We supply handling components to machine builders, who fit them to small robot arms in assembly cells. They ask for an electric three-jaw concentric gripper for small round parts, so that they can do without compressed air on the arm.

1. Volume: 2,000 a year.
2. Stroke: 6 mm on the diameter, 3 mm per jaw, in under 1 s.
3. Grip, all jaws together: 81.5 N working and 163 N peak, at fingertips up to 25 mm ahead of the finger seats, on the outside or the inside of a part.
4. Payload: 0.8 kg. The cell's safety relay cuts the supply in an emergency, and the part must not drop.
5. Supply: 24 V DC, at most 7.6 W at standstill under full current. Drive electronics sit in the machine's cabinet, not on the arm.
6. Size: at most 80 mm long and 50 mm square, jaws open or closed, without fingers and leads. Mass: at most 400 g.
7. Mounting: the builders' 6 mm adapter plate has a 38 mm bore, which the gripping end passes through, and four M3 screws on a 31 mm square that enter the gripper from that end.
8. Fingers: the builders' own. Each is held by two M3 screws 7 mm apart in the radial direction, and located by a 2 mm key across the jaw, midway between them.
9. Surroundings: dry indoor cells, -20 to 55 °C, no wash-down.
10. Cost to make: at most 150 euros. Tooling that serves this product alone must pay back on its own volume; tooling shared with our other compact actuators need not.

The maker is an actuator works with machining, grinding, winding, presswork and assembly. Its regular suppliers cover castings, forgings, extrusions, sheet metal, plastics, rubber, sintered and printed parts, circuit boards, heat treatment and coatings.

## Design

**From 163 N at the fingers to the thrust behind them**

Each jaw carries 163 / 3 = 54 N at peak, 25 mm ahead of its finger seat. That tilts the jaw in its slide, so friction matters as much as the grip. The payload weighs 0.8 × 9.81 = 7.8 N. At the working grip, pads with a friction of 0.2 hold 81.5 × 0.2 = 16.3 N, about twice the weight.

I first consider a scroll plate turned directly by the motor. At a mean radius of 10 mm and a friction of 0.15, rubbing alone takes 163 × 0.15 × 10 = 245 N mm. A short motor that suits the 31 mm hole square gives about 200. A wedge pulled along the axis lets a fine screw multiply the force instead, so I choose that.

The wedge has three inclined T-ribs, which run in T-grooves in the jaws and so drive them both ways. Without friction, ramps at 33° to the axis need 163 × tan 33° = 106 N. With 0.15 on ramps and slides, and the fingers' tilt, I estimate 220 to 270 N, still to be tested. At 40° the ramp term alone rises by tan 48.5° / tan 41.5° = 1.28, which takes the upper figure to 345 N. The motor would then need 1 A, and hot windings would take more than the supply allows. I stay at 33° and design for 270 N.

A jaw stroke of 3 mm needs 3 / tan 33° = 4.62 mm of wedge travel. I add 0.3, because play in ramps and slots would otherwise come off the stroke. The jaw then has 3.19 mm on paper. Play takes at most 0.16, which leaves 6.1 mm on the diameter at nominal lengths.

**A screw that holds when the relay opens**

A brake would cost money, length and mass, so the thread has to lock. I take a 6.35 mm stub Acme screw with 1.27 mm lead. At the 5.98 mm contact diameter its slope is 1.27 / (π × 5.98) = 0.068, against an effective greased friction of 0.12 / cos 14.5° = 0.124. A lead of 2.54 mm would double the slope to 0.135, and the grip could back off.

The torque at 270 N is 270 × 2.99 mm × 0.193 = 156 N mm. The motor is a two-phase hybrid stepper for which I estimate about 0.2 N m at 1 A, and so 0.16 N m at the 0.8 A that it gets. That leaves practically no margin at peak, and a dry thread would not get there. At the working grip the margin is two.

A coupling of some 18 mm and a 14 mm nut in line with the motor would bring the length to about 100 mm. I put the nut inside a hollow rotor instead, and the screw slides through it without turning. The screw's torque goes into the wedge, whose 5.8 mm arms run in 6 mm lanes in the body.

The stator has eight poles of five teeth and the rotor 50 teeth, so a turn has 200 steps of 0.0064 mm at the screw. The teeth are only 0.35 of their pitch wide, since wider ones let the torque dip between full steps. The air gap is 0.1 mm. To hold it, the bonded stator is honed, the rotor is ground on its bearing seats, and both caps centre in the stator's bore.

Two 6901 bearings carry the rotor. An outside grip pushes it forward, onto a shoulder in the front cap. A wave washer adds 27 N, so the front bearing sees 297 N at peak against 365 N, a quarter of its static rating. I accept that for a peak, but not as a continuous load. An inside grip pushes the rotor back onto a threaded ring in the rear cap, set for 0.05 mm of end float.

**Jaws, slots and stops**

The jaws are 16MnCr5, case-hardened and ground, and slide directly in an anodised 6061 body with 0.06 mm of play, of which the coat takes 0.02. Each foot runs on inward under the cover, so that over 10 mm stays guided when the jaw is open. The tilting moment is 54 N × 34 mm = 1,840 N mm. On 3.4 mm of ledge width, inside the foot's chamfers, that gives about 6 × 1,840 / (3.4 × 10²) = 32 MPa at the ends. A foot that ended with the neck would have under 8 mm left and reach about 53 MPa.

The wedge is hardened 420 stainless. Its stem slides in an aluminium guide ring, which also centres the body and is the closed stop. The open stop is the 1.5 mm stainless cover. Its three M2 screws take 270 / 3 = 90 N each, or 43 MPa, before any prying at the cover's rim. The driver homes there at a quarter of the thrust.

**Where tooling pays**

The volume and the cost aim divide the work. Motor pieces that our other 42 mm actuators also use may have tools: stamped laminations, die-cast A380 caps, moulded insulators. Pieces of the head serve only this gripper, so they are turned or milled, and the cover is laser-cut. Moulded metal jaws would need their own tool and would still have to be ground. The cost aim also rules out an encoder: the driver homes on the open stop, counts steps and sets the grip by current.

The nut is glass-filled PBT with PTFE, moulded inside the brass rotor sleeve. The rotor may reach 120 °C, which is too hot for acetal. Magnet, bearings, washer, pins, screws, lock nut, dowel and plug are bought.

**Four leads and one hole pattern**

Each phase has four coils of 0.96 ohm in series. At 1 A they would take 2 × 1² × 3.84 = 7.7 W while cold, and 10.7 W with copper at 120 °C, which has 1.39 times the resistance. The driver is therefore set to 0.8 A at most, which takes 4.9 W cold and 0.8² × 10.7 = 6.8 W hot. Halving the current at rest brings the 4.9 W to 1.2 W. A small arc-shaped board over the rear end turns joins the coil pins to four 26 AWG leads. These leave through a rubber grommet that is wider inside, so a pull cannot draw it out.

The 31 mm square is needed twice: by the screws that tie the motor together and by the adapter plate. Both use the same threaded holes in a 7 mm flange. Tie screws enter 3.3 mm from behind, and plate screws may enter 3 mm from in front. That is short, and an M3 × 10 screw through the bare 6 mm plate would go 4 mm deep and meet the tie screw. The fitting instructions must therefore state the 3 mm, and call for M3 × 10 screws with 1 mm of washers under each head.

**Closing it up**

The guide ring is pressed into the flange. Front cap, stator, rotor and rear cap follow, and the tie screws close the motor. The washer and the threaded ring go in from behind, where a spanner still reaches. The ring is run in until the washer lies flat, backed off 24° and locked. The motor can now be tested without its head.

The screw, with lock nut and wedge fixed to it, is spun into the nut. The jaws wait in the body 7 mm outside their closed place while the motor goes in and three M3 screws are fitted. With the cover off, the wedge runs 9.4 mm forward, each jaw is pushed 2 mm in under its rib, and the wedge draws all three home. The cover goes on, and then the plug on the leads. For service, taking the cover off gives access to grease the ramps and slots.

**Check against the brief**

- Volume: the processes suit 2,000 a year, and no tool is bought for the head. The hours for grinding 6,000 jaws a year to their slots have yet to be worked out.
- Stroke: 6.1 mm nominally, but missed at worst. General tolerances on guide ring, body and wedge can take 0.5 mm off the travel, which leaves 5.4 mm of the 6. These lengths need closer limits, or the wedge more overrun, before release; then to be measured on each lot.
- Time: 4.92 / 6.35 = 0.77 s at 300 rpm; torque at that speed is to be tested.
- Working grip: to be tested, with a factor of two on estimated torque.
- Peak grip: to be tested; the motor has no reserve, and the thread must stay greased. Bearing friction and a hot, weaker magnet come on top of the 156 N mm, so the motor needs a longer stack. The 40 g left allow about 4 mm, and its longer turns call for slightly less current to stay within the supply.
- Payload: missed as long as friction alone holds the part, and to be tested along with the working grip. Pads of friction 0.2 leave about 1 g for the arm's emergency stop (16.3 / 0.8 - 9.8 = 10.6 m/s²). Bare steel at 0.1 gives 8.2 N, which only just carries the part at rest. Before release, the builders must therefore agree to fingers that also hold the part by its shape, so that a slip can't become a drop. That shape has to be worked out with them for each part; the model has no fingers.
- Holding without power: to be tested under the shock and vibration of a stop. At rest the thread locks, with a slope of 0.068 against an assumed friction of 0.124. Should it back off, the screw needs a finer lead.
- Supply: not shown yet. On 24 V the windings take 6.8 W of the 7.6 at standstill under the full 0.8 A, at 120 °C. Losses in the leads and the cabinet's driver must fit in the rest, and depend on the driver chosen. The fitting instructions must give 0.8 A as its limit.
- Size: met, 69.6 mm long against 80 and 42.6 mm across at most against 50, with a jaw open and the grommet included.
- Mass: met, 360 g specified against 400 g. That is my sum of the pieces, so samples must be weighed.
- Mounting: met with the jaws closed, whose corners lie on 37.3 mm in the 38 mm bore; screws go 3 mm deep at most.
- Fingers: the pattern is met, with two M3 holes 7 mm apart and a 2 mm keyway midway in each jaw. The keyway has only the general ±0.05 mm, so it still needs a fit to suit the builders' key.
- Surroundings: dry cells suit the open, greased slots, but grit would wear them. The temperature range is to be tested.
- Cost: not costed, which must be done against the 150 euros before release. Shared motor tools, the laser-cut cover, and no brake or encoder serve it. Grinding each jaw to its own slot works against it, and makes jaws non-interchangeable.

design.py (build123d, millimetres) builds the pieces and their assembly, and ends with product, the parts list, where each made piece names the folder of its shop programs. Its other words: bodies: what moves as one, the first standing still; joins: how the copies of a body hold; joints: a tree, each at 0 in the pose drawn; flexible: thin and springy; stops: copies that meet at the end of a range; loops: pins that close a linkage; couples: gears, screws, belts and cables; cables: drawn only; order: each copy with the way it comes from, and how far; show: about six seconds of the product at work; stands: false if it is held, hung or bolted down; mounted: what a wall, door or bench holds; along: threaded on before the wire is fixed; part_of: the larger machine; in_place: wound, tied or threaded where it sits; yearly: how many are made in a year; spec: the ratings, loads, sizes and flows of such a product; lead: screwed in along its way; aside: pushed off its place meanwhile; drives: what moves each axis; tools: tool points with their payload; tolerances: datums, sizes and fits that matter, by piece. Part 1 of 2:

FILE: design.py
"""Electric three-jaw concentric gripper: a non-captive 42 mm stepper pulls a wedge, which moves three jaws in T-slots."""
import math

from build123d import *


# ---------------------------------------------------------------- motor frame (NEMA 17)
FRAME = 42
MOTOR_L = 34.1
CAP_ROUND = 53.5  # caps and flange across their corners
STACK_ROUND = 50  # the stack across its corners
CAP_BLEND = 1
STACK_BLEND = 3
TIE_PITCH = 31  # NEMA 17 hole square
PILOT_D = 22  # NEMA 17 pilot
PILOT_H = 2
FIT = 0.03  # comes off the front cap's pilot and the guide ring's collar
LEAD_IN = 0.3
EDGE = 0.2
JAWS = 3
JAW_ANGLES = [360 / JAWS * k for k in range(JAWS)]
BETWEEN = 180 / JAWS  # screws stand halfway between the jaws

# ---------------------------------------------------------------- screws
M2, M2_PITCH, M2_DRILL = 2, 0.4, 1.6
M3, M3_PITCH, M3_DRILL, M3_CLEAR = 3, 0.5, 2.5, 3.4
M4, M4_PITCH, M4_DRILL = 4, 0.7, 3.3
DRILL_POINT = 140
TIE_SCREW_L = 35
TIE_GRIP = 3.3  # as in any NEMA 17 face, tie screws and mounting screws share the holes: the latter go 3 deep at most
TIE_SINK = 3.4
BODY_SCREW_L = 20
COVER_SCREW_L = 5
PAN_D, PAN_H, PAN_RIM = 5.6, 2.4, 1.1  # ISO 7045 M3
SUNK_D, SUNK_RIM = 3.8, 0.2  # ISO 7046 M2
LOCK_NUT_AF, LOCK_NUT_H = 7, 2  # ISO 4035 M4
DOWEL_D, DOWEL_L, DOWEL_IN = 2, 6, 4  # ISO 2338, clocks the body on the flange
DOWEL_CLEAR, DOWEL_DRILL, DOWEL_REAM, DOWEL_DEEP = 2.2, 1.8, 4.5, 5.2

# ---------------------------------------------------------------- stator, its inside
SHEET = 0.5
STATOR_SHEETS = 34
STACK_L = STATOR_SHEETS * SHEET
BORE = 26
POLES = 8
POLE_STEP = 360 / POLES
POLE_W = 4
SHOE_W = 7.2
SHOE_BACK = 14.2
YOKE = 18.8  # from the axis to the inside of the yoke
SLOT_BLEND = 0.25
POLE_TEETH = 5
ROTOR_TEETH = 50
TOOTH_STEP = 360 / ROTOR_TEETH
GROOVE_W = 1.05  # the teeth are short, and 0.35 of their pitch wide: wider ones let the torque dip between full steps
GROOVE_DEEP = 0.6

# ---------------------------------------------------------------- insulators, coils and board
LINER_PLAY = 0.1
LINER_T = 0.95
LINER_L = 8.3
LINER_DRAFT = 0.5
BRIDGE_T = 0.8  # over the end of each pole
CHEEK_W = 10
CHEEK_H = 3.6
RIM_H = 4
POST_R, POST_D, POST_H = 18.3, 2.6, 2.2
PIN_W, PIN_L = 0.64, 5  # square: its corners bite into the hole
PIN_HOLE = 0.8
PIN_ANGLES = [POLE_STEP * k for k in (0.5, 1.5, -1.5, -0.5)]  # A+, A-, B-, B+
COIL_BUILD = 2.5
COIL_PLAY = 0.02
CHEEK_IN = SHOE_BACK + LINER_PLAY
RIM_OUT = YOKE - LINER_PLAY
BOBBIN_W = POLE_W + 2 * (LINER_PLAY + LINER_T)
COIL_IN = CHEEK_IN + LINER_T
COIL_OUT = RIM_OUT - LINER_T
BOARD_T = 1
BOARD_IN = 14
BOARD_OUT = 18.6
BOARD_SPAN = 156
BOARD_BLEND = 0.6
BOARD_PIN_HOLE = 1.1
LEAD_PAD_X = 16.9  # the leads are soldered flat on top, so that nothing stands through toward the coils
LEAD_PITCH = 2
LEAD_D = 1.2  # 26 AWG
LEAD_ROW = [1.5, 0.5, -0.5, -1.5]  # A+, A-, B-, B+, in pitches
LEAD_Z = RIM_H + BOARD_T + LEAD_D / 2
MAGNET_WIRE = 0.3
LINK_R = {"A": 16.3, "B": 17}  # where the wire runs from coil to coil
LINK_Z = 3.6

# ---------------------------------------------------------------- end caps, their inside
FRONT_CAP_L = 7.5
REAR_CAP_L = MOTOR_L - FRONT_CAP_L - STACK_L
CAP_FLOOR = 2.2
CAP_ROOM = 19.2  # from the axis to the inside of the wall
CAP_ROOM_BLEND = 2
CAP_ROOT = 0.8
CAP_EDGE = 0.3
DRAFT_OUT, DRAFT_IN = 1, 2
HUB_D = 27
HUB_PILOT_D, HUB_PILOT_H = BORE - 0.01, 1  # enters the stator's honed bore
HUB_RELIEF = 0.2
FRONT_HOLE = 19  # the shoulder round it takes the gripping thrust from the front bearing's outer ring
TIE_SEAT_D, TIE_BOSS_WALL = 6.2, 1.1
TIE_SEAT = TIE_SCREW_L - TIE_GRIP - FRONT_CAP_L - STACK_L  # from the stack to the screw's head
NOTCH_W = 10.4  # for the grommet, at the outside; wider inside, so that the leads can't pull it out
NOTCH_FLARE, NOTCH_DRAFT = 12, 4
NOTCH_H = 7.3
GROMMET_IN, GROMMET_OUT = 18.8, 21.4
GROMMET_HOLE, GROMMET_SQUEEZE = 1, 0.8  # it grips the leads, and the cap presses it onto the stack

# ---------------------------------------------------------------- rotor and bearings
# The stator is bonded on a mandrel and honed; the bonded rotor is ground on its bearing seats.
# Pilot, seat, bearing play, run-out and warmth then take 0.06 of the gap at worst.
AIR_GAP = 0.1
GAP_STOCK = 0.05  # stamped on each side of the gap, for the hone and the wheel
ROTOR_D = BORE - 2 * AIR_GAP
CORE_SHEETS = 12
CORE_L = CORE_SHEETS * SHEET
MAGNET_D, MAGNET_BORE, MAGNET_T = 25, 15.2, 2  # ground to order
ROTOR_L = 2 * CORE_L + MAGNET_T
BEARING_BORE, BEARING_D, BEARING_W = 12, 24, 6  # 6901 with shields: a quarter of its static rating of 1460 N is 365 N of thrust
INNER_RING_D, OUTER_RING_BORE = 15.8, 16.4
SHIELD_D, SHIELD_SUNK = 21.4, 0.2  # the outer ring's face lies outside the shield
BALL_CIRCLE, BALL_D, BALL_PLAY = 18, 3, 0.02
BEARING_INSET = 1.5  # from the motor's face to the front bearing
SEAT_D = BEARING_BORE + 0.006  # middle of the k6 band
SLEEVE_L = STACK_L + 2 * (FRONT_CAP_L - BEARING_INSET)
SLEEVE_D = 15
SLEEVE_BORE = 9
SLEEVE_FLAT = 6.8  # from the axis; keys the cores
BOND = 0.04  # glue gap in the cores, on the diameter
COLLAR_D, COLLAR_L = 16.5, 1
CORE_START = (SLEEVE_L - ROTOR_L) / 2
NUT_L = 14  # amid the sleeve
NUT_RIB_D, NUT_RIB_L = 11, 2.5  # one at each end: as it cools, the nut draws them tight against the land between their grooves
LUG_D, LUG_L = 3, 12.4  # their ends lie sunk in the sleeve, and so does the gate
# The preload ring stands in the rear cap, where a spanner reaches it once the tie screws are tight.
# It is run in until the wave washer lies flat, whatever the stack's length, then backed off by END_FLOAT (24 degrees) and locked.
END_FLOAT = 0.05
RING_THREAD, RING_PITCH = 25, 0.75  # M25 x 0.75, whose core just clears the bearing
RING_THREAD_L = 4.1  # in the cap
RING_T, RING_BORE, RING_CHAMFER = 3.1, 12, 0.5
RING_RECESS_D, RING_RECESS = 20, 0.5  # outside it, the ring's face backs the whole washer and the bearing's outer ring
RING_HOLES, RING_HOLE_D, RING_HOLE_R = 4, 2, 8
WAVE_D, WAVE_BORE, WAVE_T = 23.6, 20.4, 0.4  # pressed flat by a grip in a bore, it sees 750 MPa
WAVE_H = WAVE_T + END_FLOAT
WAVE_FREE, WAVE_PRESS = 0.8, 0.2  # its height when free; drawn a little into the bearing that it presses

# ---------------------------------------------------------------- lead screw, 1/4-20 stub Acme
SCREW_D = 6.35
LEAD = 1.27
THREAD_ANGLE = 29
SCREW_ROOT_D, SCREW_ROOT_W = 5.4, 0.5
NUT_BORE, NUT_ROOT_D, NUT_ROOT_W = 5.6, 6.5, 0.58  # 0.09 of backlash, of which the nut's growth takes 0.07 at 120 C; the thread is greased
SCREW_L = 35
SCREW_CHAMFER = 0.6
TIP_L, TIP_IN = 10, 6  # the M4 end, and how far it goes into the wedge
TIP_RELIEF_D, TIP_RELIEF_L = 3, 1.85
CENTRE_HOLE = 2

# ---------------------------------------------------------------- flange and body
FLANGE_T = 7
BODY_D = 36
BODY_L = 25.5
BEVEL_W, BEVEL_H = 3, 1
BODY_SCREW_R = 14.5
SCALLOP_W, SCALLOP_DEEP = 6.5, 9.5
SLOT_W = 6
TEE_W, TEE_H, TEE_LIP = 10, 4.5, 4
TEE_RELIEF = 0.5
TEE_FLOOR = BODY_L - TEE_LIP - TEE_H
CHAMBER_D, CHAMBER_L = 22, 14.5
THROAT_D = 11
LANE_END, LANE_BLEND = 10.9, 2.2  # the necks go on down as lanes, which keep the wedge from turning and leave the ledges whole
COVER_D = 21
COVER_T = 1.5  # it is the open stop, and bears the full thrust
COVER_PLAY = 0.2
COVER_GAP_SIDE, COVER_GAP_END = 0.25, 0.4  # round each jaw
COVER_SCREW_R = 7.5
COVER_HOLE, COVER_SINK = 2.6, 4.2
COVER_TAP, COVER_DRILL = 4.6, 5.6

# ---------------------------------------------------------------- jaws
STROKE = 3  # rated, of each jaw: 6 on the diameter
JAW_IN, JAW_L = 6, 12  # closed
JAW_PROUD = 3
SLIDE_PLAY = 0.06  # the body's coat takes 0.02 of it; slots and ramps are greased
JAW_W = SLOT_W - SLIDE_PLAY
FOOT_W = TEE_W - 0.2
FOOT_H = TEE_H - SLIDE_PLAY
FOOT_IN, FOOT_LEAD = 3.2, 0.5  # the foot runs on under the cover, so that over 10 of it are guided when the jaw is open
JAW_H = TEE_H + TEE_LIP + JAW_PROUD - SLIDE_PLAY / 2
JAW_MID = JAW_IN + JAW_L / 2
KEYWAY_W, KEYWAY_DEEP = 2, 2
ROOT_RELIEF_H, ROOT_RELIEF = 0.6, 0.3  # for the wheel, where the neck meets the foot
FINGER_PITCH = 7
FINGER_TAP, FINGER_DRILL = 4.5, 5.7

# ---------------------------------------------------------------- wedge, its T-ribs in the jaws' T-grooves, and guide ring
RAMP = 33  # to the axis
RAMP_R = 6.9  # where a rib's inner face meets the underside of its closed jaw
RIB_W, RIB_T, RIB_WEB, RIB_UNDERCUT = 5.8, 1.5, 3, 3
RAMP_PLAY = 0.05  # on each ramp
GROOVE_TEE_W, GROOVE_NECK_W = 6.2, 3.4
OVERRUN = 0.3  # the wedge runs this much further before the open stop, so that the play of ramps and slots doesn't come off the stroke
RAMP_RATIO = math.tan(math.radians(RAMP))
TRAVEL = STROKE / RAMP_RATIO + OVERRUN
WEDGE_D, WEDGE_H, WEDGE_CORE_D = 20, 7.7, 9.4
ARM_ROOT, ARM_BLEND = 2.2, 1
STEM_D, STEM_L = 9, 10
STEM_PLAY = 0.06  # the guide bore's hard coat takes 0.025 of it
STEM_RELIEF_D, STEM_RELIEF_L = 8.4, 1.1
STEM_TAP, STEM_DRILL = 7.2, 8.5
GUIDE_COLLAR_D, GUIDE_COLLAR_L = 24, 3
GUIDE_SEAT = 3.3  # deeper than the collar, which rests on the flange and hands it the thrust at the closed stop
GUIDE_PRESS = 0.05  # its spigot is pressed into the flange, and its collar centres the body
GUIDE_SPIGOT_L = 3
GUIDE_HOLLOW_D, GUIDE_HOLLOW_L = 18, 4
GUIDE_HUB_D = 13

# ---------------------------------------------------------------- plug, JST XH 4 ways
PLUG_W, PLUG_L, PLUG_H, PLUG_PITCH = 12.3, 7.8, 4.1, 2.5
PLUG_KEY_W, PLUG_KEY_H = 1, 1.6
PLUG_WAY = 1.8
PLUG_X, PLUG_Y = 46, 72

# ---------------------------------------------------------------- stations along the axis, forward from the motor's face
STACK_FRONT = -FRONT_CAP_L
STACK_REAR = STACK_FRONT - STACK_L
SLEEVE_Z = -BEARING_INSET - SLEEVE_L
CORE_Z = SLEEVE_Z + CORE_START
FACE_Z = FLANGE_T + BODY_L
JAW_Z = FLANGE_T + TEE_FLOOR + SLIDE_PLAY / 2
WEDGE_Z = FACE_Z - COVER_T - TRAVEL - WEDGE_H
GUIDE_Z = FLANGE_T - GUIDE_SPIGOT_L
GUIDE_L = WEDGE_Z - GUIDE_Z
SCREW_Z = WEDGE_Z - STEM_L + TIP_IN - TIP_L - SCREW_L
NUT_Z = SLEEVE_Z + SLEEVE_L / 2
NUT_PHASE = (SCREW_Z - NUT_Z + LEAD / 2) % LEAD  # the nut's groove lies over the screw's ridge

UP = (Align.CENTER, Align.CENTER, Align.MIN)
DOWN = (Align.CENTER, Align.CENTER, Align.MAX)
OUTWARD = (Align.MIN, Align.CENTER)


def tan(degrees):
    return math.tan(math.radians(degrees))


def polar(r, degrees):
    return r * math.cos(math.radians(degrees)), r * math.sin(math.radians(degrees))


def mirrored(points, degrees):
    """An outline from its first half and the line, through the origin, that it is symmetric about."""
    return points + [polar(math.hypot(x, y), 2 * degrees - math.degrees(math.atan2(y, x))) for x, y in reversed(points)]


def section(points):
    """Half a section, as (radius, height), to revolve about Z."""
    with BuildSketch(Plane.XZ) as half:
        Polygon(*points, align=None)
    return half.sketch


def blind_hole(d, drill, depth, drill_depth):
    """A tapped or reamed hole under z = 0."""
    with BuildPart() as hole:
        revolve(section([(0, 0), (d / 2, 0), (d / 2, -depth), (drill / 2, -depth), (drill / 2, -drill_depth),
                         (0, -drill_depth - drill / 2 / tan(DRILL_POINT / 2))]), Axis.Z)
    return hole.part


def frame_outline(across_corners, blend):
    with BuildSketch() as outline:
        Rectangle(FRAME, FRAME)
        Circle(across_corners / 2, mode=Mode.INTERSECT)
        fillet(outline.vertices(), blend)
    return outline.sketch


def octagon(apothem):
    return RegularPolygon(apothem, POLES, major_radius=False, rotation=POLE_STEP / 2)


def tie_places():
    return GridLocations(TIE_PITCH, TIE_PITCH, 2, 2)


def between_jaws(radius):
    return PolarLocations(radius, JAWS, BETWEEN)


def ramp_plane(foot):
    """Square to the ramps: x across the jaw, y outward from the rib's inner face. foot: the height of the jaw's underside."""
    out, back = polar(1, 90 - RAMP)
    return Plane(origin=(RAMP_R, 0, foot), x_dir=(0, 1, 0), z_dir=(out, 0, -back))


# ================================================================ head
def make_flange():
    with BuildPart() as flange:
        extrude(frame_outline(CAP_ROUND, CAP_BLEND), FLANGE_T)
        chamfer(flange.faces().sort_by(Axis.Z)[-1].edges() + flange.faces().sort_by(Axis.Z)[0].edges(), EDGE)
        with Locations((0, 0, FLANGE_T)):
            Hole(PILOT_D / 2)  # takes the NEMA 17 pilot and the guide ring
        chamfer(flange.edges(Select.LAST).filter_by(GeomType.CIRCLE), LEAD_IN)
        with Locations((0, 0, FLANGE_T)):
            with tie_places():
                CounterSinkHole(M3 / 2, TIE_SINK / 2, counter_sink_angle=90)  # tie screws from behind, the bracket's screws from in front
            with between_jaws(BODY_SCREW_R):
                Hole(M3 / 2)
            with Locations((BODY_SCREW_R, 0)):
                Hole(DOWEL_CLEAR / 2)
    return flange.part


def lane_outline():
    with BuildSketch() as lane:
        RectangleRounded(LANE_END, SLOT_W, LANE_BLEND, align=OUTWARD)
    return lane.sketch


def make_body():
    rim, seat, cover = BODY_D / 2, GUIDE_COLLAR_D / 2, BODY_L - COVER_T
    with BuildPart() as body:
        revolve(section([(seat + LEAD_IN, 0), (rim - EDGE, 0), (rim, EDGE), (rim, BODY_L - BEVEL_H), (rim - BEVEL_W, BODY_L),
                         (COVER_D / 2, BODY_L), (COVER_D / 2, cover), (THROAT_D / 2, cover), (THROAT_D / 2, CHAMBER_L),
                         (CHAMBER_D / 2, CHAMBER_L), (CHAMBER_D / 2, GUIDE_SEAT), (seat, GUIDE_SEAT), (seat, LEAD_IN)]), Axis.Z)
        with BuildSketch(Plane.XY.offset(CHAMBER_L)):  # lanes for the wedge
            with PolarLocations(0, JAWS):
                add(lane_outline())
        extrude(amount=BODY_L, mode=Mode.SUBTRACT)
        with BuildSketch(Plane.XY.offset(TEE_FLOOR - TEE_RELIEF)):  # necks of the T-slots
            with PolarLocations(0, JAWS):
                Rectangle(BODY_D, SLOT_W, align=OUTWARD)
        extrude(amount=BODY_L, mode=Mode.SUBTRACT)
        with BuildSketch(Plane.XY.offset(TEE_FLOOR)):  # feet of the T-slots
            with PolarLocations(0, JAWS):
                Rectangle(BODY_D, TEE_W, align=OUTWARD)
        extrude(amount=TEE_H, mode=Mode.SUBTRACT)
        with BuildSketch(Plane.XY.offset(BODY_L)):  # scallops for the screw heads
            with between_jaws(BODY_SCREW_R - SCALLOP_W / 2):
                SlotOverall(rim, SCALLOP_W, align=OUTWARD)
        extrude(amount=-SCALLOP_DEEP, mode=Mode.SUBTRACT)
        with between_jaws(BODY_SCREW_R):
            Hole(M3_CLEAR / 2)
        with Locations((0, 0, cover)), between_jaws(COVER_SCREW_R):
            add(blind_hole(M2, M2_DRILL, COVER_TAP, COVER_DRILL), mode=Mode.SUBTRACT)
        with Locations(Location((BODY_SCREW_R, 0, 0), (180, 0, 0))):
            add(blind_hole(DOWEL_D, DOWEL_DRILL, DOWEL_REAM, DOWEL_DEEP), mode=Mode.SUBTRACT)
    return body.part


def guide_ring_outside():
    spigot, collar, hub, top = (PILOT_D + GUIDE_PRESS) / 2, (GUIDE_COLLAR_D - FIT) / 2, GUIDE_HUB_D / 2, GUIDE_SPIGOT_L + GUIDE_COLLAR_L
    return [(spigot - LEAD_IN, 0), (spigot, LEAD_IN), (spigot, GUIDE_SPIGOT_L), (collar, GUIDE_SPIGOT_L), (collar, top - LEAD_IN),
            (collar - LEAD_IN, top), (hub, top), (hub, GUIDE_L - EDGE), (hub - EDGE, GUIDE_L)]


def make_guide_ring():
    bore = STEM_D / 2
    with BuildPart() as ring:
        revolve(section(guide_ring_outside() + [(bore + LEAD_IN, GUIDE_L), (bore, GUIDE_L - LEAD_IN), (bore, GUIDE_HOLLOW_L),
                                                (GUIDE_HOLLOW_D / 2, GUIDE_HOLLOW_L), (GUIDE_HOLLOW_D / 2, 0)]), Axis.Z)
    return ring.part


def make_jaw():
    with BuildPart() as jaw:
        with BuildSketch():  # foot
            with Locations((FOOT_IN, 0)):
                Rectangle(JAW_IN + JAW_L - FOOT_IN, FOOT_W, align=OUTWARD)
        extrude(amount=FOOT_H)
        chamfer(jaw.faces().sort_by(Axis.X)[0].edges(), FOOT_LEAD)
        chamfer(jaw.edges().filter_by(Axis.X), EDGE)
        with BuildSketch(Plane.XY.offset(FOOT_H)) as neck:  # neck and posts
            with Locations((JAW_MID, 0)):
                Rectangle(JAW_L, JAW_W)
            chamfer(neck.vertices().group_by(Axis.X)[0], LEAD_IN)
        extrude(amount=JAW_H - FOOT_H)
        with Locations((JAW_MID, 0, FOOT_H)), GridLocations(0, JAW_W, 1, 2):
            Box(JAW_L, 2 * ROOT_RELIEF, ROOT_RELIEF_H, align=UP, mode=Mode.SUBTRACT)
        with Locations((JAW_MID, 0, JAW_H)):  # keyway and screws for the finger
            Box(KEYWAY_W, FOOT_W, KEYWAY_DEEP, align=DOWN, mode=Mode.SUBTRACT)
            with GridLocations(FINGER_PITCH, 0, 2, 1):
                add(blind_hole(M3, M3_DRILL, FINGER_TAP, FINGER_DRILL), mode=Mode.SUBTRACT)
        with BuildSketch(ramp_plane(0)):  # T-groove, between the flanks that bear on the body's ledges
            with Locations((0, RIB_T / 2)):
                Rectangle(GROOVE_TEE_W, RIB_T + 2 * RAMP_PLAY)
            Rectangle(GROOVE_NECK_W, JAW_L, align=(Align.CENTER, Align.MAX))
        extrude(amount=JAW_L, both=True, mode=Mode.SUBTRACT)
    return jaw.part


def wedge_outline():
    with BuildSketch() as star:
        Circle(WEDGE_CORE_D / 2)
        with PolarLocations(0, JAWS):
            Rectangle(WEDGE_D, RIB_W, align=OUTWARD)
        fillet(star.vertices().filter_by(lambda v: math.hypot(v.X, v.Y) < WEDGE_CORE_D), ARM_ROOT)
        Circle(WEDGE_D / 2, mode=Mode.INTERSECT)
        fillet(star.vertices().filter_by(lambda v: math.hypot(v.X, v.Y) > WEDGE_D / 2 - EDGE and abs(v.Y) > EDGE), ARM_BLEND)
    return star.sketch


def make_wedge():
    stem = (STEM_D - STEM_PLAY) / 2
    with BuildPart() as wedge:
        extrude(wedge_outline(), WEDGE_H)
        revolve(section([(0, 0), (STEM_RELIEF_D / 2, 0), (STEM_RELIEF_D / 2, -STEM_RELIEF_L), (stem, -STEM_RELIEF_L),
                         (stem, LEAD_IN - STEM_L), (stem - LEAD_IN, -STEM_L), (0, -STEM_L)]), Axis.Z)
        with Locations(Location((0, 0, -STEM_L), (180, 0, 0))):
            add(blind_hole(M4, M4_DRILL, STEM_TAP, STEM_DRILL), mode=Mode.SUBTRACT)
        for angle in JAW_ANGLES:
            with BuildSketch(Plane(Rot(0, 0, angle) * ramp_plane(JAW_Z - WEDGE_Z).location)):  # the rib's outer face, and the undercuts beside its web
                with Locations((0, RIB_T)):
                    Rectangle(WEDGE_D, WEDGE_H, align=(Align.CENTER, Align.MIN))
                Rectangle(WEDGE_D, RIB_UNDERCUT, align=(Align.CENTER, Align.MAX))
                Rectangle(RIB_WEB, RIB_UNDERCUT, align=(Align.CENTER, Align.MAX), mode=Mode.SUBTRACT)
            extrude(amount=WEDGE_D, both=True, mode=Mode.SUBTRACT)
    return wedge.part


def cover_outline():
    with BuildSketch() as outline:
        Circle((COVER_D - COVER_PLAY) / 2)
        with PolarLocations(JAW_IN - COVER_GAP_END, JAWS):
            RectangleRounded(JAW_L, SLOT_W + 2 * COVER_GAP_SIDE, EDGE, align=OUTWARD, mode=Mode.SUBTRACT)
    return outline.sketch


def make_cover():
    with BuildPart() as cover:
        extrude(cover_outline(), COVER_T)
        with Locations((0, 0, COVER_T)), between_jaws(COVER_SCREW_R):
            CounterSinkHole(COVER_HOLE / 2, COVER_SINK / 2, counter_sink_angle=90)
    return cover.part


# ================================================================ screw and rotor
def thread_turn(root_d, root_w, open_d):
    """One turn of a right-handed Acme groove; its middle crosses +X at z = 0."""
    open_w = root_w + abs(open_d - root_d) * tan(THREAD_ANGLE / 2)
    with BuildPart() as turn:
        with BuildLine() as path:
            Helix(LEAD, LEAD, root_d / 2)
        sweep(section([(root_d / 2, -root_w / 2), (open_d / 2, -open_w / 2), (open_d / 2, open_w / 2), (root_d / 2, root_w / 2)]),
              path.line, is_frenet=True)
    return turn.part


def tip_outline():
    """The lead screw's M4 end, from its tip to the shoulder."""
    end, neck = SCREW_L + TIP_L, SCREW_L + TIP_RELIEF_L
    return [(TIP_RELIEF_D / 2, end), (M4 / 2, end - (M4 - TIP_RELIEF_D) / 2), (M4 / 2, neck), (TIP_RELIEF_D / 2, neck), (TIP_RELIEF_D / 2, SCREW_L)]


def make_lead_screw():
    r, groove = SCREW_D / 2, thread_turn(SCREW_ROOT_D, SCREW_ROOT_W, SCREW_D + EDGE)
    with BuildPart() as screw:
        revolve(section([(0, SCREW_L + TIP_L), *tip_outline(), (r - SCREW_CHAMFER, SCREW_L), (r, SCREW_L - SCREW_CHAMFER), (r, SCREW_CHAMFER),
                         (r - SCREW_CHAMFER, 0), (CENTRE_HOLE / 2, 0), (0, CENTRE_HOLE / 2 / tan(30))]), Axis.Z)
        for k in range(-1, math.ceil(SCREW_L / LEAD)):
            with Locations((0, 0, k * LEAD)):
                add(groove, mode=Mode.SUBTRACT)
    return screw.part


def flatted(play):
    """The sleeve's section under the cores."""
    with BuildSketch() as outline:
        Circle((SLEEVE_D + play) / 2)
        with Locations((SLEEVE_FLAT + play / 2, 0)):
            Rectangle(SLEEVE_D, SLEEVE_D, align=OUTWARD, mode=Mode.SUBTRACT)
    return outline.sketch


def nut_ribs():
    return Locations(*[(0, 0, side * (NUT_L - NUT_RIB_L) / 2) for side in (-1, 1)])


def nut_blank():
    """The drive nut as it fills the sleeve: two ribs take the thrust, and two lugs the torque."""
    with BuildPart() as blank:
        Cylinder(SLEEVE_BORE / 2, NUT_L)
        with nut_ribs():
            Cylinder(NUT_RIB_D / 2, NUT_RIB_L)
        Cylinder(LUG_D / 2, LUG_L, rotation=(0, 90, 0))
    return blank.part


def nut_lead_in(side):
    """The countersink at the front (1) or rear (-1) end of the nut's thread."""
    bore, end = NUT_BORE / 2, NUT_L / 2
    with BuildPart() as sink:
        revolve(section([(0, side * end), (bore + SCREW_CHAMFER, side * end), (bore - EDGE, side * (end - SCREW_CHAMFER - EDGE)),
                         (0, side * (end - SCREW_CHAMFER - EDGE))]), Axis.Z)
    return sink.part


def make_drive_nut():
    groove, turns = thread_turn(NUT_ROOT_D, NUT_ROOT_W, NUT_BORE - EDGE), math.ceil(NUT_L / 2 / LEAD)
    with BuildPart() as nut:
        add(nut_blank())
        Hole(NUT_BORE / 2)
        add([nut_lead_in(1), nut_lead_in(-1)], mode=Mode.SUBTRACT)
        for k in range(-turns - 2, turns):
            with Locations((0, 0, NUT_PHASE + k * LEAD)):
                add(groove, mode=Mode.SUBTRACT)
    return nut.part


def sleeve_outside():
    seat, core, collar, top = SEAT_D / 2, SLEEVE_D / 2, CORE_START + ROTOR_L, SLEEVE_L - BEARING_W
    return [(seat - LEAD_IN, 0), (seat, LEAD_IN), (seat, BEARING_W), (core - LEAD_IN, BEARING_W), (core, BEARING_W + LEAD_IN), (core, collar),
            (COLLAR_D / 2, collar), (COLLAR_D / 2, collar + COLLAR_L), (core, collar + COLLAR_L), (core, top), (seat, top),
            (seat, SLEEVE_L - LEAD_IN), (seat - LEAD_IN, SLEEVE_L)]


def make_rotor_sleeve():
    with BuildPart() as sleeve:
        revolve(section([*sleeve_outside(), (SLEEVE_BORE / 2, SLEEVE_L), (SLEEVE_BORE / 2, 0)]), Axis.Z)
        with Locations((0, 0, SLEEVE_L / 2)):
            with nut_ribs():
                Cylinder(NUT_RIB_D / 2, NUT_RIB_L, mode=Mode.SUBTRACT)
            Cylinder(LUG_D / 2, COLLAR_D, rotation=(0, 90, 0), mode=Mode.SUBTRACT)
        with Locations((SLEEVE_FLAT, 0, 0)):
            Box(SLEEVE_D, SLEEVE_D, CORE_START + ROTOR_L, align=(Align.MIN, Align.CENTER, Align.MIN), mode=Mode.SUBTRACT)
    return sleeve.part


# The teeth stand a quarter pitch off the flat, so that a core turned over is half a pitch off the other.
ROTOR_GROOVES = [TOOTH_STEP * (k + 1 / 4) for k in range(ROTOR_TEETH)]
STATOR_GROOVES = [POLE_STEP * p + TOOTH_STEP * (k - (POLE_TEETH - 2) / 2) for p in range(POLES) for k in range(POLE_TEETH - 1)]


def make_rotor_lamination():
    with BuildPart() as lamination:
        with BuildSketch():
            Circle(ROTOR_D / 2)
            add(flatted(BOND), mode=Mode.SUBTRACT)
            with Locations(*[Rot(0, 0, a) * Pos(ROTOR_D / 2, 0) for a in ROTOR_GROOVES]):
                SlotOverall(2 * GROOVE_DEEP, GROOVE_W, mode=Mode.SUBTRACT)
        extrude(amount=SHEET)
    return lamination.part


def make_preload_ring():
    r = RING_THREAD / 2
    with BuildPart() as ring:
        revolve(section([(RING_RECESS_D / 2, 0), (r - RING_CHAMFER, 0), (r, RING_CHAMFER), (r, RING_T - LEAD_IN), (r - LEAD_IN, RING_T),
                         (RING_BORE / 2, RING_T), (RING_BORE / 2, RING_RECESS), (RING_RECESS_D / 2, RING_RECESS)]), Axis.Z)
        with PolarLocations(RING_HOLE_R, RING_HOLES):  # for a pin spanner
            Hole(RING_HOLE_D / 2)
    return ring.part


# ================================================================ stator and caps
def winding_slot():
    """The room between the pole on +X and the next one, open to the bore."""
    half = [(BORE / 2 - 2, SHOE_W / 2), (SHOE_BACK, SHOE_W / 2), (SHOE_BACK, POLE_W / 2), (YOKE, POLE_W / 2), (YOKE, YOKE * tan(POLE_STEP / 2))]
    points = mirrored(half, POLE_STEP / 2)
    with BuildSketch() as slot:
        Polygon(*points[:len(half)], *points[len(half) + 1:], align=None)
        fillet(slot.vertices(), SLOT_BLEND)
    return slot.sketch


def make_stator_lamination():
    with BuildPart() as lamination:
        with BuildSketch():
            add(frame_outline(STACK_ROUND, STACK_BLEND))
            Circle(BORE / 2, mode=Mode.SUBTRACT)
            with PolarLocations(0, POLES):
                add(winding_slot(), mode=Mode.SUBTRACT)
            with Locations(*[Rot(0, 0, a) * Pos(BORE / 2, 0) for a in STATOR_GROOVES]):
                SlotOverall(2 * GROOVE_DEEP, GROOVE_W, mode=Mode.SUBTRACT)
            with tie_places():
                Circle(M3_CLEAR / 2, mode=Mode.SUBTRACT)
        extrude(amount=SHEET)
    return lamination.part


def liner_outline():
    """The C-shaped wall that lines one winding slot."""
    pole, lean = POLE_W / 2 + LINER_PLAY, tan(POLE_STEP / 2)
    half = [(COIL_OUT, COIL_OUT * lean), (COIL_OUT, BOBBIN_W / 2), (COIL_IN, BOBBIN_W / 2), (COIL_IN, CHEEK_W / 2), (CHEEK_IN, CHEEK_W / 2),
            (CHEEK_IN, pole), (RIM_OUT, pole), (RIM_OUT, RIM_OUT * lean)]
    points = mirrored(half, POLE_STEP / 2)
    with BuildSketch() as liner:
        Polygon(*points[:len(half)], *points[len(half) + 1:-1], align=None)
    return liner.sketch


def make_insulator():
    with BuildPart() as insulator:
        with BuildSketch(Plane.XY.offset(BRIDGE_T)):  # rim
            octagon(RIM_OUT)
        extrude(amount=RIM_H - BRIDGE_T, taper=DRAFT_OUT)
        with BuildSketch(Plane.XY.offset(RIM_H)):
            octagon(COIL_OUT + (RIM_H - BRIDGE_T) * tan(DRAFT_OUT))
        extrude(amount=BRIDGE_T - RIM_H, taper=DRAFT_OUT, mode=Mode.SUBTRACT)
        with BuildSketch():  # bridges over the poles
            with PolarLocations(0, POLES):
                add(liner_outline())
            with PolarLocations(CHEEK_IN, POLES):
                Rectangle(RIM_OUT - CHEEK_IN, BOBBIN_W, align=OUTWARD)
        extrude(amount=BRIDGE_T)
        with BuildSketch():  # slot liners
            with PolarLocations(0, POLES):
                add(liner_outline())
        extrude(amount=-LINER_L, taper=LINER_DRAFT)
        with BuildSketch(Plane.XY.offset(BRIDGE_T)):  # cheeks that keep the coils off the rotor
            with PolarLocations(CHEEK_IN, POLES):
                Rectangle(LINER_T, CHEEK_W, align=OUTWARD)
        extrude(amount=CHEEK_H - BRIDGE_T, taper=DRAFT_OUT)
        with Locations((0, 0, BRIDGE_T)), PolarLocations(POST_R, POLES, POLE_STEP / 2):  # posts for the pins, in every corner so that it fits any way round
            Cone(POST_D / 2, POST_D / 2 - POST_H * tan(DRAFT_OUT), POST_H, align=UP)
            Cylinder(PIN_HOLE / 2, RIM_H, align=UP, mode=Mode.SUBTRACT)
    return insulator.part


def cap_shell(length):
    """What both die-cast caps share: z = 0 lies on the stack, and the hub stands out below it into the stator's bore."""
    room, pilot, seat = length - CAP_FLOOR, HUB_PILOT_D / 2, BEARING_D / 2
    with BuildPart() as coil_room:
        with BuildSketch() as mouth:
            octagon(CAP_ROOM)
            fillet(mouth.vertices(), CAP_ROOM_BLEND)
        extrude(amount=room, taper=DRAFT_IN)
        Cone(HUB_D / 2, HUB_D / 2 + room * tan(DRAFT_IN), room, align=UP, mode=Mode.SUBTRACT)
        fillet(coil_room.faces().sort_by(Axis.Z)[-1].edges(), CAP_ROOT)
    with BuildPart() as cap:
        extrude(frame_outline(CAP_ROUND, CAP_BLEND), length, taper=DRAFT_OUT)
        chamfer(cap.faces().sort_by(Axis.Z)[-1].edges(), CAP_EDGE)
        add(coil_room.part, mode=Mode.SUBTRACT)
        Cylinder(CHEEK_IN, HUB_RELIEF, align=UP, mode=Mode.SUBTRACT)
        revolve(section([(0, HUB_RELIEF), (pilot, HUB_RELIEF), (pilot, LEAD_IN - HUB_PILOT_H), (pilot - LEAD_IN, -HUB_PILOT_H),
                         (seat + LEAD_IN, -HUB_PILOT_H), (seat, LEAD_IN - HUB_PILOT_H), (0, LEAD_IN - HUB_PILOT_H)]), Axis.Z)
    return cap.part


def core_tie_holes(length):
    with BuildPart() as pins:
        with tie_places():
            Cone(M3_CLEAR / 2 + length * tan(DRAFT_IN), M3_CLEAR / 2, length, align=UP)
    return pins.part


FRONT_SEAT = FRONT_CAP_L - BEARING_INSET


def make_front_cap():
    pilot, top = (PILOT_D - FIT) / 2, FRONT_CAP_L + PILOT_H
    with BuildPart() as cap:
        add(cap_shell(FRONT_CAP_L))
        add(core_tie_holes(FRONT_CAP_L), mode=Mode.SUBTRACT)
        revolve(section([(0, FRONT_CAP_L), (pilot, FRONT_CAP_L), (pilot, top - LEAD_IN), (pilot - LEAD_IN, top), (0, top)]), Axis.Z)
        Hole(FRONT_HOLE / 2)
        with Locations((0, 0, FRONT_SEAT)):
            Cylinder(BEARING_D / 2, FRONT_SEAT + HUB_PILOT_H, align=DOWN, mode=Mode.SUBTRACT)  # seat of the 6901 bearing
    return cap.part


def notch(height=NOTCH_H):
    """The dovetail in the rear cap's wall that the grommet drops into."""
    half = [(x, NOTCH_W / 2 + (FRAME / 2 - x) * tan(NOTCH_FLARE)) for x in (COIL_OUT, GROMMET_OUT + 1)]
    with BuildPart() as cut:
        with BuildSketch():
            Polygon(*mirrored(half, 0)[::-1], align=None)
        extrude(amount=height, taper=NOTCH_DRAFT)
    return cut.part


def make_rear_cap():
    sunk = REAR_CAP_L - TIE_SEAT
    with BuildPart() as cap:
        add(cap_shell(REAR_CAP_L))
        with Locations((0, 0, TIE_SEAT - TIE_BOSS_WALL)), tie_places():  # bosses round the screw heads
            Cone(TIE_SEAT_D / 2 + TIE_BOSS_WALL, TIE_SEAT_D / 2 + TIE_BOSS_WALL + sunk * tan(DRAFT_IN), sunk, align=UP)
        add(core_tie_holes(TIE_SEAT), mode=Mode.SUBTRACT)
        with Locations((0, 0, REAR_CAP_L)):
            CounterBoreHole(BEARING_D / 2, RING_THREAD / 2, RING_THREAD_L)  # seat of the 6901 bearing, and the preload ring's thread
        with Locations((0, 0, TIE_SEAT)), tie_places():
            Cone(TIE_SEAT_D / 2, TIE_SEAT_D / 2 + sunk * tan(DRAFT_IN), sunk, align=UP, mode=Mode.SUBTRACT)
        add(notch(), mode=Mode.SUBTRACT)
    return cap.part


def make_grommet():
    with BuildPart() as grommet:
        add(notch(NOTCH_H + GROMMET_SQUEEZE))
        with Locations((GROMMET_IN, 0, 0)):
            Box(GROMMET_OUT - GROMMET_IN, FRAME, FRAME, align=(Align.MIN, Align.CENTER, Align.MIN), mode=Mode.INTERSECT)
        with BuildSketch(Plane.YZ):
            with Locations(*[(k * LEAD_PITCH, LEAD_Z) for k in LEAD_ROW]):
                Circle(GROMMET_HOLE / 2)
        extrude(amount=FRAME, mode=Mode.SUBTRACT)
    return grommet.part


PIN_PLACES = [polar(POST_R, a) for a in PIN_ANGLES]
LEAD_PADS = [(LEAD_PAD_X, k * LEAD_PITCH) for k in LEAD_ROW]


def board_outline():
    with BuildSketch() as outline:
        octagon(BOARD_OUT)
        Circle(BOARD_IN, mode=Mode.SUBTRACT)
        Polygon((0, 0), polar(FRAME, -BOARD_SPAN / 2), (FRAME, 0), polar(FRAME, BOARD_SPAN / 2), align=None, mode=Mode.INTERSECT)
        fillet(outline.vertices().filter_by(lambda v: abs(v.Y) > EDGE), BOARD_BLEND)
    return outline.sketch


def make_terminal_board():
    with BuildPart() as board:
        extrude(board_outline(), BOARD_T)
        with Locations(*PIN_PLACES):
            Hole(BOARD_PIN_HOLE / 2)
    return board.part


# ================================================================ bought parts
def make_coil():
    wide, long = BOBBIN_W + 2 * COIL_PLAY, STACK_L + 2 * (BRIDGE_T + COIL_PLAY)
    with BuildPart() as coil:
        with BuildSketch():
            RectangleRounded(long + 2 * COIL_BUILD, wide + 2 * COIL_BUILD, COIL_BUILD)
            Rectangle(long, wide, mode=Mode.SUBTRACT)
        extrude(amount=(COIL_OUT - COIL_IN) / 2 - COIL_PLAY, both=True)
    return coil.part


def plain_ring(outside, bore, width, edge):
    with BuildPart() as ring:
        Cylinder(outside / 2, width, align=UP)
        Hole(bore / 2)
        chamfer(ring.edges().filter_by(GeomType.CIRCLE), edge)
    return ring.part


def make_magnet():
    return plain_ring(MAGNET_D, MAGNET_BORE, MAGNET_T, EDGE)


def make_bearing_inner_ring():
    with BuildPart() as ring:
        add(plain_ring(INNER_RING_D, BEARING_BORE, BEARING_W, EDGE))
        with Locations((0, 0, BEARING_W / 2)):
            Torus(BALL_CIRCLE / 2, BALL_D / 2 + BALL_PLAY, mode=Mode.SUBTRACT)
    return ring.part


def make_bearing_outer_ring():
    with BuildPart() as ring:
        add(plain_ring(BEARING_D, OUTER_RING_BORE, BEARING_W, EDGE / 2))
        with Locations((0, 0, 0), (0, 0, BEARING_W)):
            Cylinder(SHIELD_D / 2, 2 * SHIELD_SUNK, mode=Mode.SUBTRACT)
        with Locations((0, 0, BEARING_W / 2)):
            Torus(BALL_CIRCLE / 2, BALL_D / 2)
    return ring.part


def make_wave_washer():
    rise = (WAVE_H + WAVE_PRESS - WAVE_T) / 2
    edges = [Edge.make_spline([(*polar(d / 2, a), rise + polar(rise, 3 * a)[0]) for a in range(0, 360, 10)], periodic=True) for d in (WAVE_BORE, WAVE_D)]
    with BuildPart() as washer:
        extrude(Face.make_surface_from_curves(*edges), amount=WAVE_T, dir=(0, 0, 1))
    return washer.part


def cross_recess(across, wide, deep):
    """Two tapering slots under z = 0."""
    with BuildPart() as recess:
        with BuildSketch():
            Rectangle(across, wide)
            Rectangle(wide, across)
            Rectangle(1.7 * wide, 1.7 * wide, rotation=45)
        extrude(amount=-deep)
        Cone(wide / 2, across / 2, deep, align=DOWN, mode=Mode.INTERSECT)
    return recess.part


def make_pan_screw(length):
    with BuildPart() as screw:
        with BuildSketch(Plane.XZ):
            with BuildLine():
                Polyline((PAN_D / 4, PAN_H), (0, PAN_H), (0, -length), (M3 / 2 - LEAD_IN, -length), (M3 / 2, LEAD_IN - length), (M3 / 2, 0),
                         (PAN_D / 2, 0), (PAN_D / 2, PAN_RIM))
                RadiusArc((PAN_D / 2, PAN_RIM), (PAN_D / 4, PAN_H), -PAN_D / 3)
            make_face()
        revolve(axis=Axis.Z)
        with Locations((0, 0, PAN_H)):
            add(cross_recess(3, 0.7, 1.6), mode=Mode.SUBTRACT)
    return screw.part


def make_cover_screw():
    cone = SUNK_RIM + (SUNK_D - M2) / 2
    with BuildPart() as screw:
        revolve(section([(0, 0), (SUNK_D / 2, 0), (SUNK_D / 2, -SUNK_RIM), (M2 / 2, -cone), (M2 / 2, EDGE - COVER_SCREW_L),
                         (M2 / 2 - EDGE, -COVER_SCREW_L), (0, -COVER_SCREW_L)]), Axis.Z)
        add(cross_recess(2.2, 0.5, 1), mode=Mode.SUBTRACT)
    return screw.part


def make_lock_nut():
    with BuildPart() as nut:
        with BuildSketch():
            RegularPolygon(LOCK_NUT_AF / 2, 6, major_radius=False)
            Circle(M4 / 2, mode=Mode.SUBTRACT)
        extrude(amount=LOCK_NUT_H)
    return nut.part


def make_dowel():
    with BuildPart() as dowel:
        Cylinder(DOWEL_D / 2, DOWEL_L, align=UP)
        chamfer(dowel.edges().filter_by(GeomType.CIRCLE), EDGE)
    return dowel.part


def make_terminal_pin():
    with BuildPart() as pin:
        Box(PIN_W, PIN_W, PIN_L, align=UP)
        chamfer(pin.edges().filter_by(Plane.XY), PIN_W / 4)
    return pin.part


def make_plug():
    with BuildPart() as plug:
        Box(PLUG_W, PLUG_L, PLUG_H, align=(Align.CENTER, Align.MIN, Align.MIN))
        with Locations((0, 0, PLUG_H)), GridLocations(3 * PLUG_PITCH, 0, 2, 1):  # keys
            Box(PLUG_KEY_W, PLUG_L, PLUG_KEY_H, align=(Align.CENTER, Align.MIN, Align.MIN))
        with Locations(*[(k * PLUG_PITCH, y, PLUG_H / 2) for k in LEAD_ROW for y in (0, PLUG_L)]):
            Box(PLUG_WAY, PLUG_L / 2, PLUG_WAY, mode=Mode.SUBTRACT)
    return plug.part


# ================================================================ assembly
AXIS = Plane(origin=(0, 0, FRAME / 2), x_dir=(0, -1, 0), z_dir=(-1, 0, 0)).location  # on the motor's face; z forward, x along the first jaw
REAR = AXIS * Pos(0, 0, STACK_REAR) * Rot(0, 180, 0)  # on the stack's rear face; z backward, x toward the leads
FORWARD, BACKWARD = [-1, 0, 0], [1, 0, 0]


def at(z, angle=0, r=0):
    return AXIS * Rot(0, 0, angle) * Pos(r, 0, z)


def point(frame, x=0, y=0, z=0):
    return [round(v, 3) for v in (frame * Pos(x, y, z)).position]


def way(frame, x=0, y=0, z=0):
    return [round(v, 5) for v in (frame * Pos(x, y, z)).position - frame.position]


def copies(name, count, first=1):
    return [f"{name}-{k}" for k in range(first, first + count)]


def link(phase, start, end, pin_first=False, pin_last=False):
    """Magnet wire over the rear end turns, from one angle to another: between two coils, or a coil and its pin."""
    sign, steps = math.copysign(1, end - start), max(round(abs(end - start) / 20), 1)
    through = []
    for k in range(steps + 1):
        on_pin = (k == 0 and pin_first) or (k == steps and pin_last)
        frame = REAR * Rot(0, 0, start + (end - start) * k / steps)
        outward = (1 if k else -1) * on_pin
        through.append(["frame", point(frame, POST_R - PIN_W / 2 if on_pin else LINK_R[phase], 0, LINK_Z - (0.15 if k in (0, steps) and not on_pin else 0)),
                        way(frame, outward * 0.5, sign)])
    return {"d": MAGNET_WIRE, "finish": "copper", "through": through}


def winding(phase, first_pin, poles, last_pin):
    """One phase: from its first pin through four coils in series to its last pin."""
    side = math.copysign(5, poles[1] - poles[0])
    stops = [first_pin, *[a + s for a in poles for s in (-side, side)], last_pin]
    return [link(phase, a, b, k == 0, k == len(poles)) for k, (a, b) in enumerate(zip(stops[::2], stops[1::2]))]


def lead(row, colour):
    """From its pad on the board through the grommet, and down to the plug."""
    x, _, z = point(REAR, 0, row * LEAD_PITCH, LEAD_Z)
    plug_x, out = PLUG_X + row * PLUG_PITCH, [0, 1, 0]
    return {"d": LEAD_D, "finish": colour + " plastic", "through": [
        ["frame", [x, LEAD_PAD_X, z], out], ["frame", [x, GROMMET_OUT + 3, z], out],
        ["frame", [(x + PLUG_X) / 2 + row * 1.5, (GROMMET_OUT + PLUG_Y) / 2, FRAME / 4 + 1 + row * 1.5], [0.45, 0.75, -0.5]],
        ["frame", [plug_x, PLUG_Y - 3, PLUG_H / 2], out], ["frame", [plug_x, PLUG_Y + 1.5, PLUG_H / 2], out]]}


def thread(male, d, pitch, start, end):
    return {"male": male, "d": d, "pitch": pitch, "from": list(start), "to": list(end)}


def stacked(names):
    """Sheets laid one on the other, forward."""
    return [{"put": [names[0]]}] + [{"put": [name], "from": FORWARD, "travel": 5} for name in names[1:]]

if __name__ == "__main__":
    jaw, insulator, coil = make_jaw(), make_insulator(), make_coil()
    stator_lamination, rotor_lamination = make_stator_lamination(), make_rotor_lamination()
    inner_ring, outer_ring = make_bearing_inner_ring(), make_bearing_outer_ring()
    tie_screw, body_screw, cover_screw = make_pan_screw(TIE_SCREW_L), make_pan_screw(BODY_SCREW_L), make_cover_screw()
    terminal_pin = make_terminal_pin()
    bearing_places = [at(-BEARING_INSET - BEARING_W), at(SLEEVE_Z)]
    assembly = Compound(children=[
        at(0) * make_flange(),  # Flange-1
        at(FLANGE_T) * make_body(),  # Body-1
        at(GUIDE_Z) * make_guide_ring(),  # Guide ring-1
        at(FLANGE_T + DOWEL_IN - DOWEL_L, 0, BODY_SCREW_R) * make_dowel(),  # Dowel-1
        *[at(FACE_Z - SCALLOP_DEEP, a + BETWEEN, BODY_SCREW_R) * body_screw for a in JAW_ANGLES],  # Body screw
        at(FACE_Z - COVER_T) * make_cover(),  # Cover-1
        *[at(FACE_Z, a + BETWEEN, COVER_SCREW_R) * cover_screw for a in JAW_ANGLES],  # Cover screw
        *[at(JAW_Z, a) * jaw for a in JAW_ANGLES],  # Jaw
        at(WEDGE_Z) * make_wedge(),  # Wedge-1
        at(WEDGE_Z - STEM_L - LOCK_NUT_H) * make_lock_nut(),  # Lock nut-1
        at(SCREW_Z) * make_lead_screw(),  # Lead screw-1
        at(SLEEVE_Z) * make_rotor_sleeve(),  # Rotor sleeve-1
        at(NUT_Z) * make_drive_nut(),  # Drive nut-1
        *[at(CORE_Z + ROTOR_L - (k + 1) * SHEET) * rotor_lamination for k in range(CORE_SHEETS)],  # Rotor lamination
        at(CORE_Z + CORE_L) * make_magnet(),  # Rotor magnet-1
        *[at(CORE_Z + CORE_L - k * SHEET) * Rot(180, 0, 0) * rotor_lamination for k in range(CORE_SHEETS)],  # Rotor lamination
        *[place * inner_ring for place in bearing_places],  # Bearing inner ring
        *[place * outer_ring for place in bearing_places],  # Bearing outer ring
        at(SLEEVE_Z - WAVE_H) * make_wave_washer(),  # Wave washer-1
        at(SLEEVE_Z - WAVE_H) * Rot(180, 0, 0) * make_preload_ring(),  # Preload ring-1
        at(STACK_FRONT) * make_front_cap(),  # Front cap-1
        *[at(STACK_REAR + k * SHEET) * stator_lamination for k in range(STATOR_SHEETS)],  # Stator lamination
        at(STACK_FRONT) * insulator,  # Insulator-1
        REAR * insulator,  # Insulator-2
        *[REAR * Rot(0, 0, k * POLE_STEP) * Pos((COIL_IN + COIL_OUT) / 2, 0, -STACK_L / 2) * Rot(0, 90, 0) * coil for k in range(POLES)],  # Stator coil
        *[REAR * Rot(0, 0, a) * Pos(POST_R, 0, BRIDGE_T) * terminal_pin for a in PIN_ANGLES],  # Terminal pin
        REAR * Pos(0, 0, RIM_H) * make_terminal_board(),  # Terminal board-1
        REAR * make_grommet(),  # Grommet-1
        REAR * make_rear_cap(),  # Rear cap-1
        *[REAR * place * Pos(0, 0, TIE_SEAT) * tie_screw for place in tie_places()],  # Tie screw
        Pos(PLUG_X, PLUG_Y, 0) * make_plug(),  # Plug-1
    ])

STATOR = copies("Stator lamination", STATOR_SHEETS)
FRONT_CORE, REAR_CORE = copies("Rotor lamination", CORE_SHEETS), copies("Rotor lamination", CORE_SHEETS, CORE_SHEETS + 1)
COILS, PINS = copies("Stator coil", POLES), copies("Terminal pin", len(PIN_ANGLES))
RADIAL = [way(at(0, a), 1) for a in JAW_ANGLES]
CENTRE = point(AXIS)
THRUST, GRIP = 270, 163  # peak ratings in newtons: on the screw, and on all jaws together
JAWS_CLEAR = 7  # this far out the jaws clear the wedge, and still have 7 of their feet in the slots
LEDGE, LIP = (SLOT_W + FOOT_W) / 4, (GROOVE_NECK_W + RIB_W) / 4  # across the jaw, to the middle of the faces that slide
HUB_FITS = [{"at": [0, BEARING_D / 2, BEARING_W / 2], "size": "H6", "ra": 0.8},
            {"at": [0, HUB_PILOT_D / 2, -HUB_PILOT_H / 3], "size": "h6", "position": 0.02}]

product = {
    "name": "Electric three-jaw concentric gripper",
    "yearly": 2000,  # the motor's dies and moulds also serve the maker's other 42 mm actuators
    "part_of": "robot arm",
    "stands": False,
    "mounted": ["Flange-1"],
    "pieces": {
        "Flange": {"folder": "flange", "material": "aluminium 6061-T6", "finish": "matt aluminium",
                   "threads": [thread(False, M3, M3_PITCH, (p.position.X, p.position.Y, FLANGE_T), (p.position.X, p.position.Y, 0))
                               for p in [*tie_places(), *between_jaws(BODY_SCREW_R)]]},
        "Body": {"folder": "body", "material": "aluminium 6061-T6", "finish": "polished aluminium"},
        "Guide ring": {"folder": "guide_ring", "material": "aluminium 6061-T6", "finish": "grey anodised aluminium"},
        "Jaw": {"folder": "jaw", "material": "case-hardening steel 16MnCr5", "finish": "grey steel"},
        "Wedge": {"folder": "wedge", "material": "stainless steel 420", "finish": "stainless steel",
                  "threads": [thread(False, M4, M4_PITCH, (0, 0, -STEM_L), (0, 0, STEM_TAP - STEM_L))]},
        "Cover": {"folder": "cover", "material": "stainless steel 304", "finish": "grey steel"},
        "Lead screw": {"folder": "lead_screw", "material": "stainless steel 303", "finish": "stainless steel",
                       "threads": [thread(True, M4, M4_PITCH, (0, 0, SCREW_L + TIP_L), (0, 0, SCREW_L + TIP_RELIEF_L))]},
        # The nut's PBT is the bearing grade, with 15% PTFE beside the glass
        "Drive nut": {"folder": "drive_nut", "material": "PBT-GF30", "finish": "white plastic"},
        "Rotor sleeve": {"folder": "rotor_sleeve", "material": "brass C360", "finish": "brass"},
        "Rotor lamination": {"folder": "rotor_lamination", "material": "electrical steel M400-50A", "finish": "steel"},
        "Stator lamination": {"folder": "stator_lamination", "material": "electrical steel M400-50A", "finish": "black paint"},
        "Insulator": {"folder": "insulator", "material": "PBT-GF30", "finish": "#e4dc9c plastic"},
        "Front cap": {"folder": "front_cap", "material": "aluminium A380", "finish": "black paint"},
        "Rear cap": {"folder": "rear_cap", "material": "aluminium A380", "finish": "black paint",
                     "threads": [thread(False, RING_THREAD, RING_PITCH, (0, 0, REAR_CAP_L), (0, 0, REAR_CAP_L - RING_THREAD_L))]},
        "Preload ring": {"folder": "preload_ring", "material": "brass C360", "finish": "brass",
                         "threads": [thread(True, RING_THREAD, RING_PITCH, (0, 0, 0), (0, 0, RING_T))]},
        "Terminal board": {"folder": "terminal_board", "material": "FR4", "finish": "green"},
        "Grommet": {"folder": "grommet", "material": "rubber NBR", "finish": "black rubber"},
        "Stator coil": {"bought": "enamelled copper wire 0.28, 60 turns, 0.96 ohm, 0.8 A", "material": "copper", "finish": "copper", "grams": 1.9},
        "Rotor magnet": {"bought": f"ring magnet {MAGNET_D} x {MAGNET_BORE} x {MAGNET_T}, magnetised along, neodymium N42SH", "material": "neodymium magnet",
                         "finish": "nickel", "grams": 4.6},
        "Bearing inner ring": {"bought": "BEARING 6901"},
        "Bearing outer ring": {"bought": "BEARING 6901"},
        "Wave washer": {"bought": f"wave spring washer for bearing 6901, {WAVE_D} x {WAVE_BORE} x {WAVE_T}, {WAVE_FREE} high when free, 27 N fitted",
                        "material": "spring steel", "finish": "bright steel", "grams": 0.35, "flexible": True},
        "Terminal pin": {"bought": f"square terminal pin {PIN_W} x {PIN_L}, tinned brass", "material": "brass", "finish": "tin", "grams": 0.02},
        "Tie screw": {"bought": f"ISO7045 M3x{TIE_SCREW_L}"},
        "Body screw": {"bought": f"ISO7045 M3x{BODY_SCREW_L}", "finish": "nickel"},
        "Cover screw": {"bought": f"countersunk screw ISO 7046 M2x{COVER_SCREW_L}, cross recess, thread lock", "material": "stainless steel 304",
                        "finish": "bright steel", "grams": 0.15, "threads": [thread(True, M2, M2_PITCH, (0, 0, -COVER_T), (0, 0, -COVER_SCREW_L))]},
        "Lock nut": {"bought": "ISO4035 M4"},
        "Dowel": {"bought": f"ISO2338 {DOWEL_D}x{DOWEL_L}"},
        "Plug": {"bought": "JST XHP-4 plug with crimp contacts, 3 A", "material": "PA6", "finish": "white plastic", "grams": 0.5},
    },
    "bodies": {
        "frame": ["Flange-1"],
        "rotor": ["Rotor sleeve-1", "Drive nut-1", "Rotor magnet-1", *FRONT_CORE, *REAR_CORE, *copies("Bearing inner ring", 2)],
        "wedge": ["Wedge-1", "Lead screw-1", "Lock nut-1"],
        **{f"jaw {k}": [f"Jaw-{k}"] for k in range(1, JAWS + 1)},
    },
    "joins": [
        *[[a, b, "glue"] for a, b in zip(STATOR, STATOR[1:])],  # bonding varnish
        *[[sheet, "Rotor sleeve-1", "glue"] for sheet in FRONT_CORE + REAR_CORE],
        ["Rotor magnet-1", FRONT_CORE[-1], "glue"], ["Rotor magnet-1", REAR_CORE[0], "glue"],
        ["Drive nut-1", "Rotor sleeve-1", "overmould"],
        *[[ring, "Rotor sleeve-1", "press"] for ring in copies("Bearing inner ring", 2)],
        *[[coil, insulator, "tie"] for coil in COILS for insulator in copies("Insulator", 2)],
        *[[pin, "Insulator-2", "press"] for pin in PINS],
        *[[pin, "Terminal board-1", "solder"] for pin in PINS],
        ["Preload ring-1", "Rear cap-1", "glue"], ["Lead screw-1", "Wedge-1", "glue"],  # thread lock in their threads
        ["Guide ring-1", "Flange-1", "press"],
        ["Dowel-1", "Body-1", "press"],
    ],
    "joints": [
        {"name": "wedge", "type": "slide", "on": "frame", "moves": "wedge", "at": point(AXIS, z=WEDGE_Z), "axis": FORWARD, "range": [0, round(TRAVEL, 3)]},
        {"name": "rotor", "type": "hinge", "on": "frame", "moves": "rotor", "at": point(AXIS, z=SLEEVE_Z + SLEEVE_L / 2), "axis": FORWARD},
        *[{"name": f"jaw {k + 1}", "type": "slide", "on": "frame", "moves": f"jaw {k + 1}", "at": point(at(JAW_Z, a), JAW_MID, 0, FOOT_H / 2),
           "axis": RADIAL[k], "range": [0, round(TRAVEL * RAMP_RATIO, 3)]} for k, a in enumerate(JAW_ANGLES)],
    ],
    "stops": [{"joint": "wedge", "at": 0, "between": ["Wedge-1", "Guide ring-1"]},
              {"joint": "wedge", "at": round(TRAVEL, 3), "between": ["Wedge-1", "Cover-1"]}],
    "couples": [{"follows": "rotor", "drive": "wedge", "ratio": -360 / LEAD, "between": ["Drive nut-1", "Lead screw-1"]}],
    "loops": [{"between": [f"jaw {k + 1}", "wedge"], "type": "slot", "at": point(at(JAW_Z, a) * ramp_plane(0).location, 0, RIB_T / 2, -1),
               "axis": way(at(0, a), 0, 1), "along": way(at(0, a), *ramp_plane(0).z_dir)} for k, a in enumerate(JAW_ANGLES)],
    # 0.16 N m running torque at 0.8 A on the greased thread (friction 0.12, 35%) gives 270 N.
    # With friction of 0.15 on ramps and slides and fingers 25 long, the working grip takes 110 to 135 N of thrust, and the peak grip twice that.
    "drives": [{"joint": "wedge", "by": [STATOR[STATOR_SHEETS // 2], "Rotor magnet-1"], "rated": THRUST / 2, "peak": THRUST, "speed": 6.35}],
    "tools": [{"on": "Jaw-1", "at": point(at(JAW_Z), JAW_IN, 0, JAW_H), "payload_kg": 0.8}],
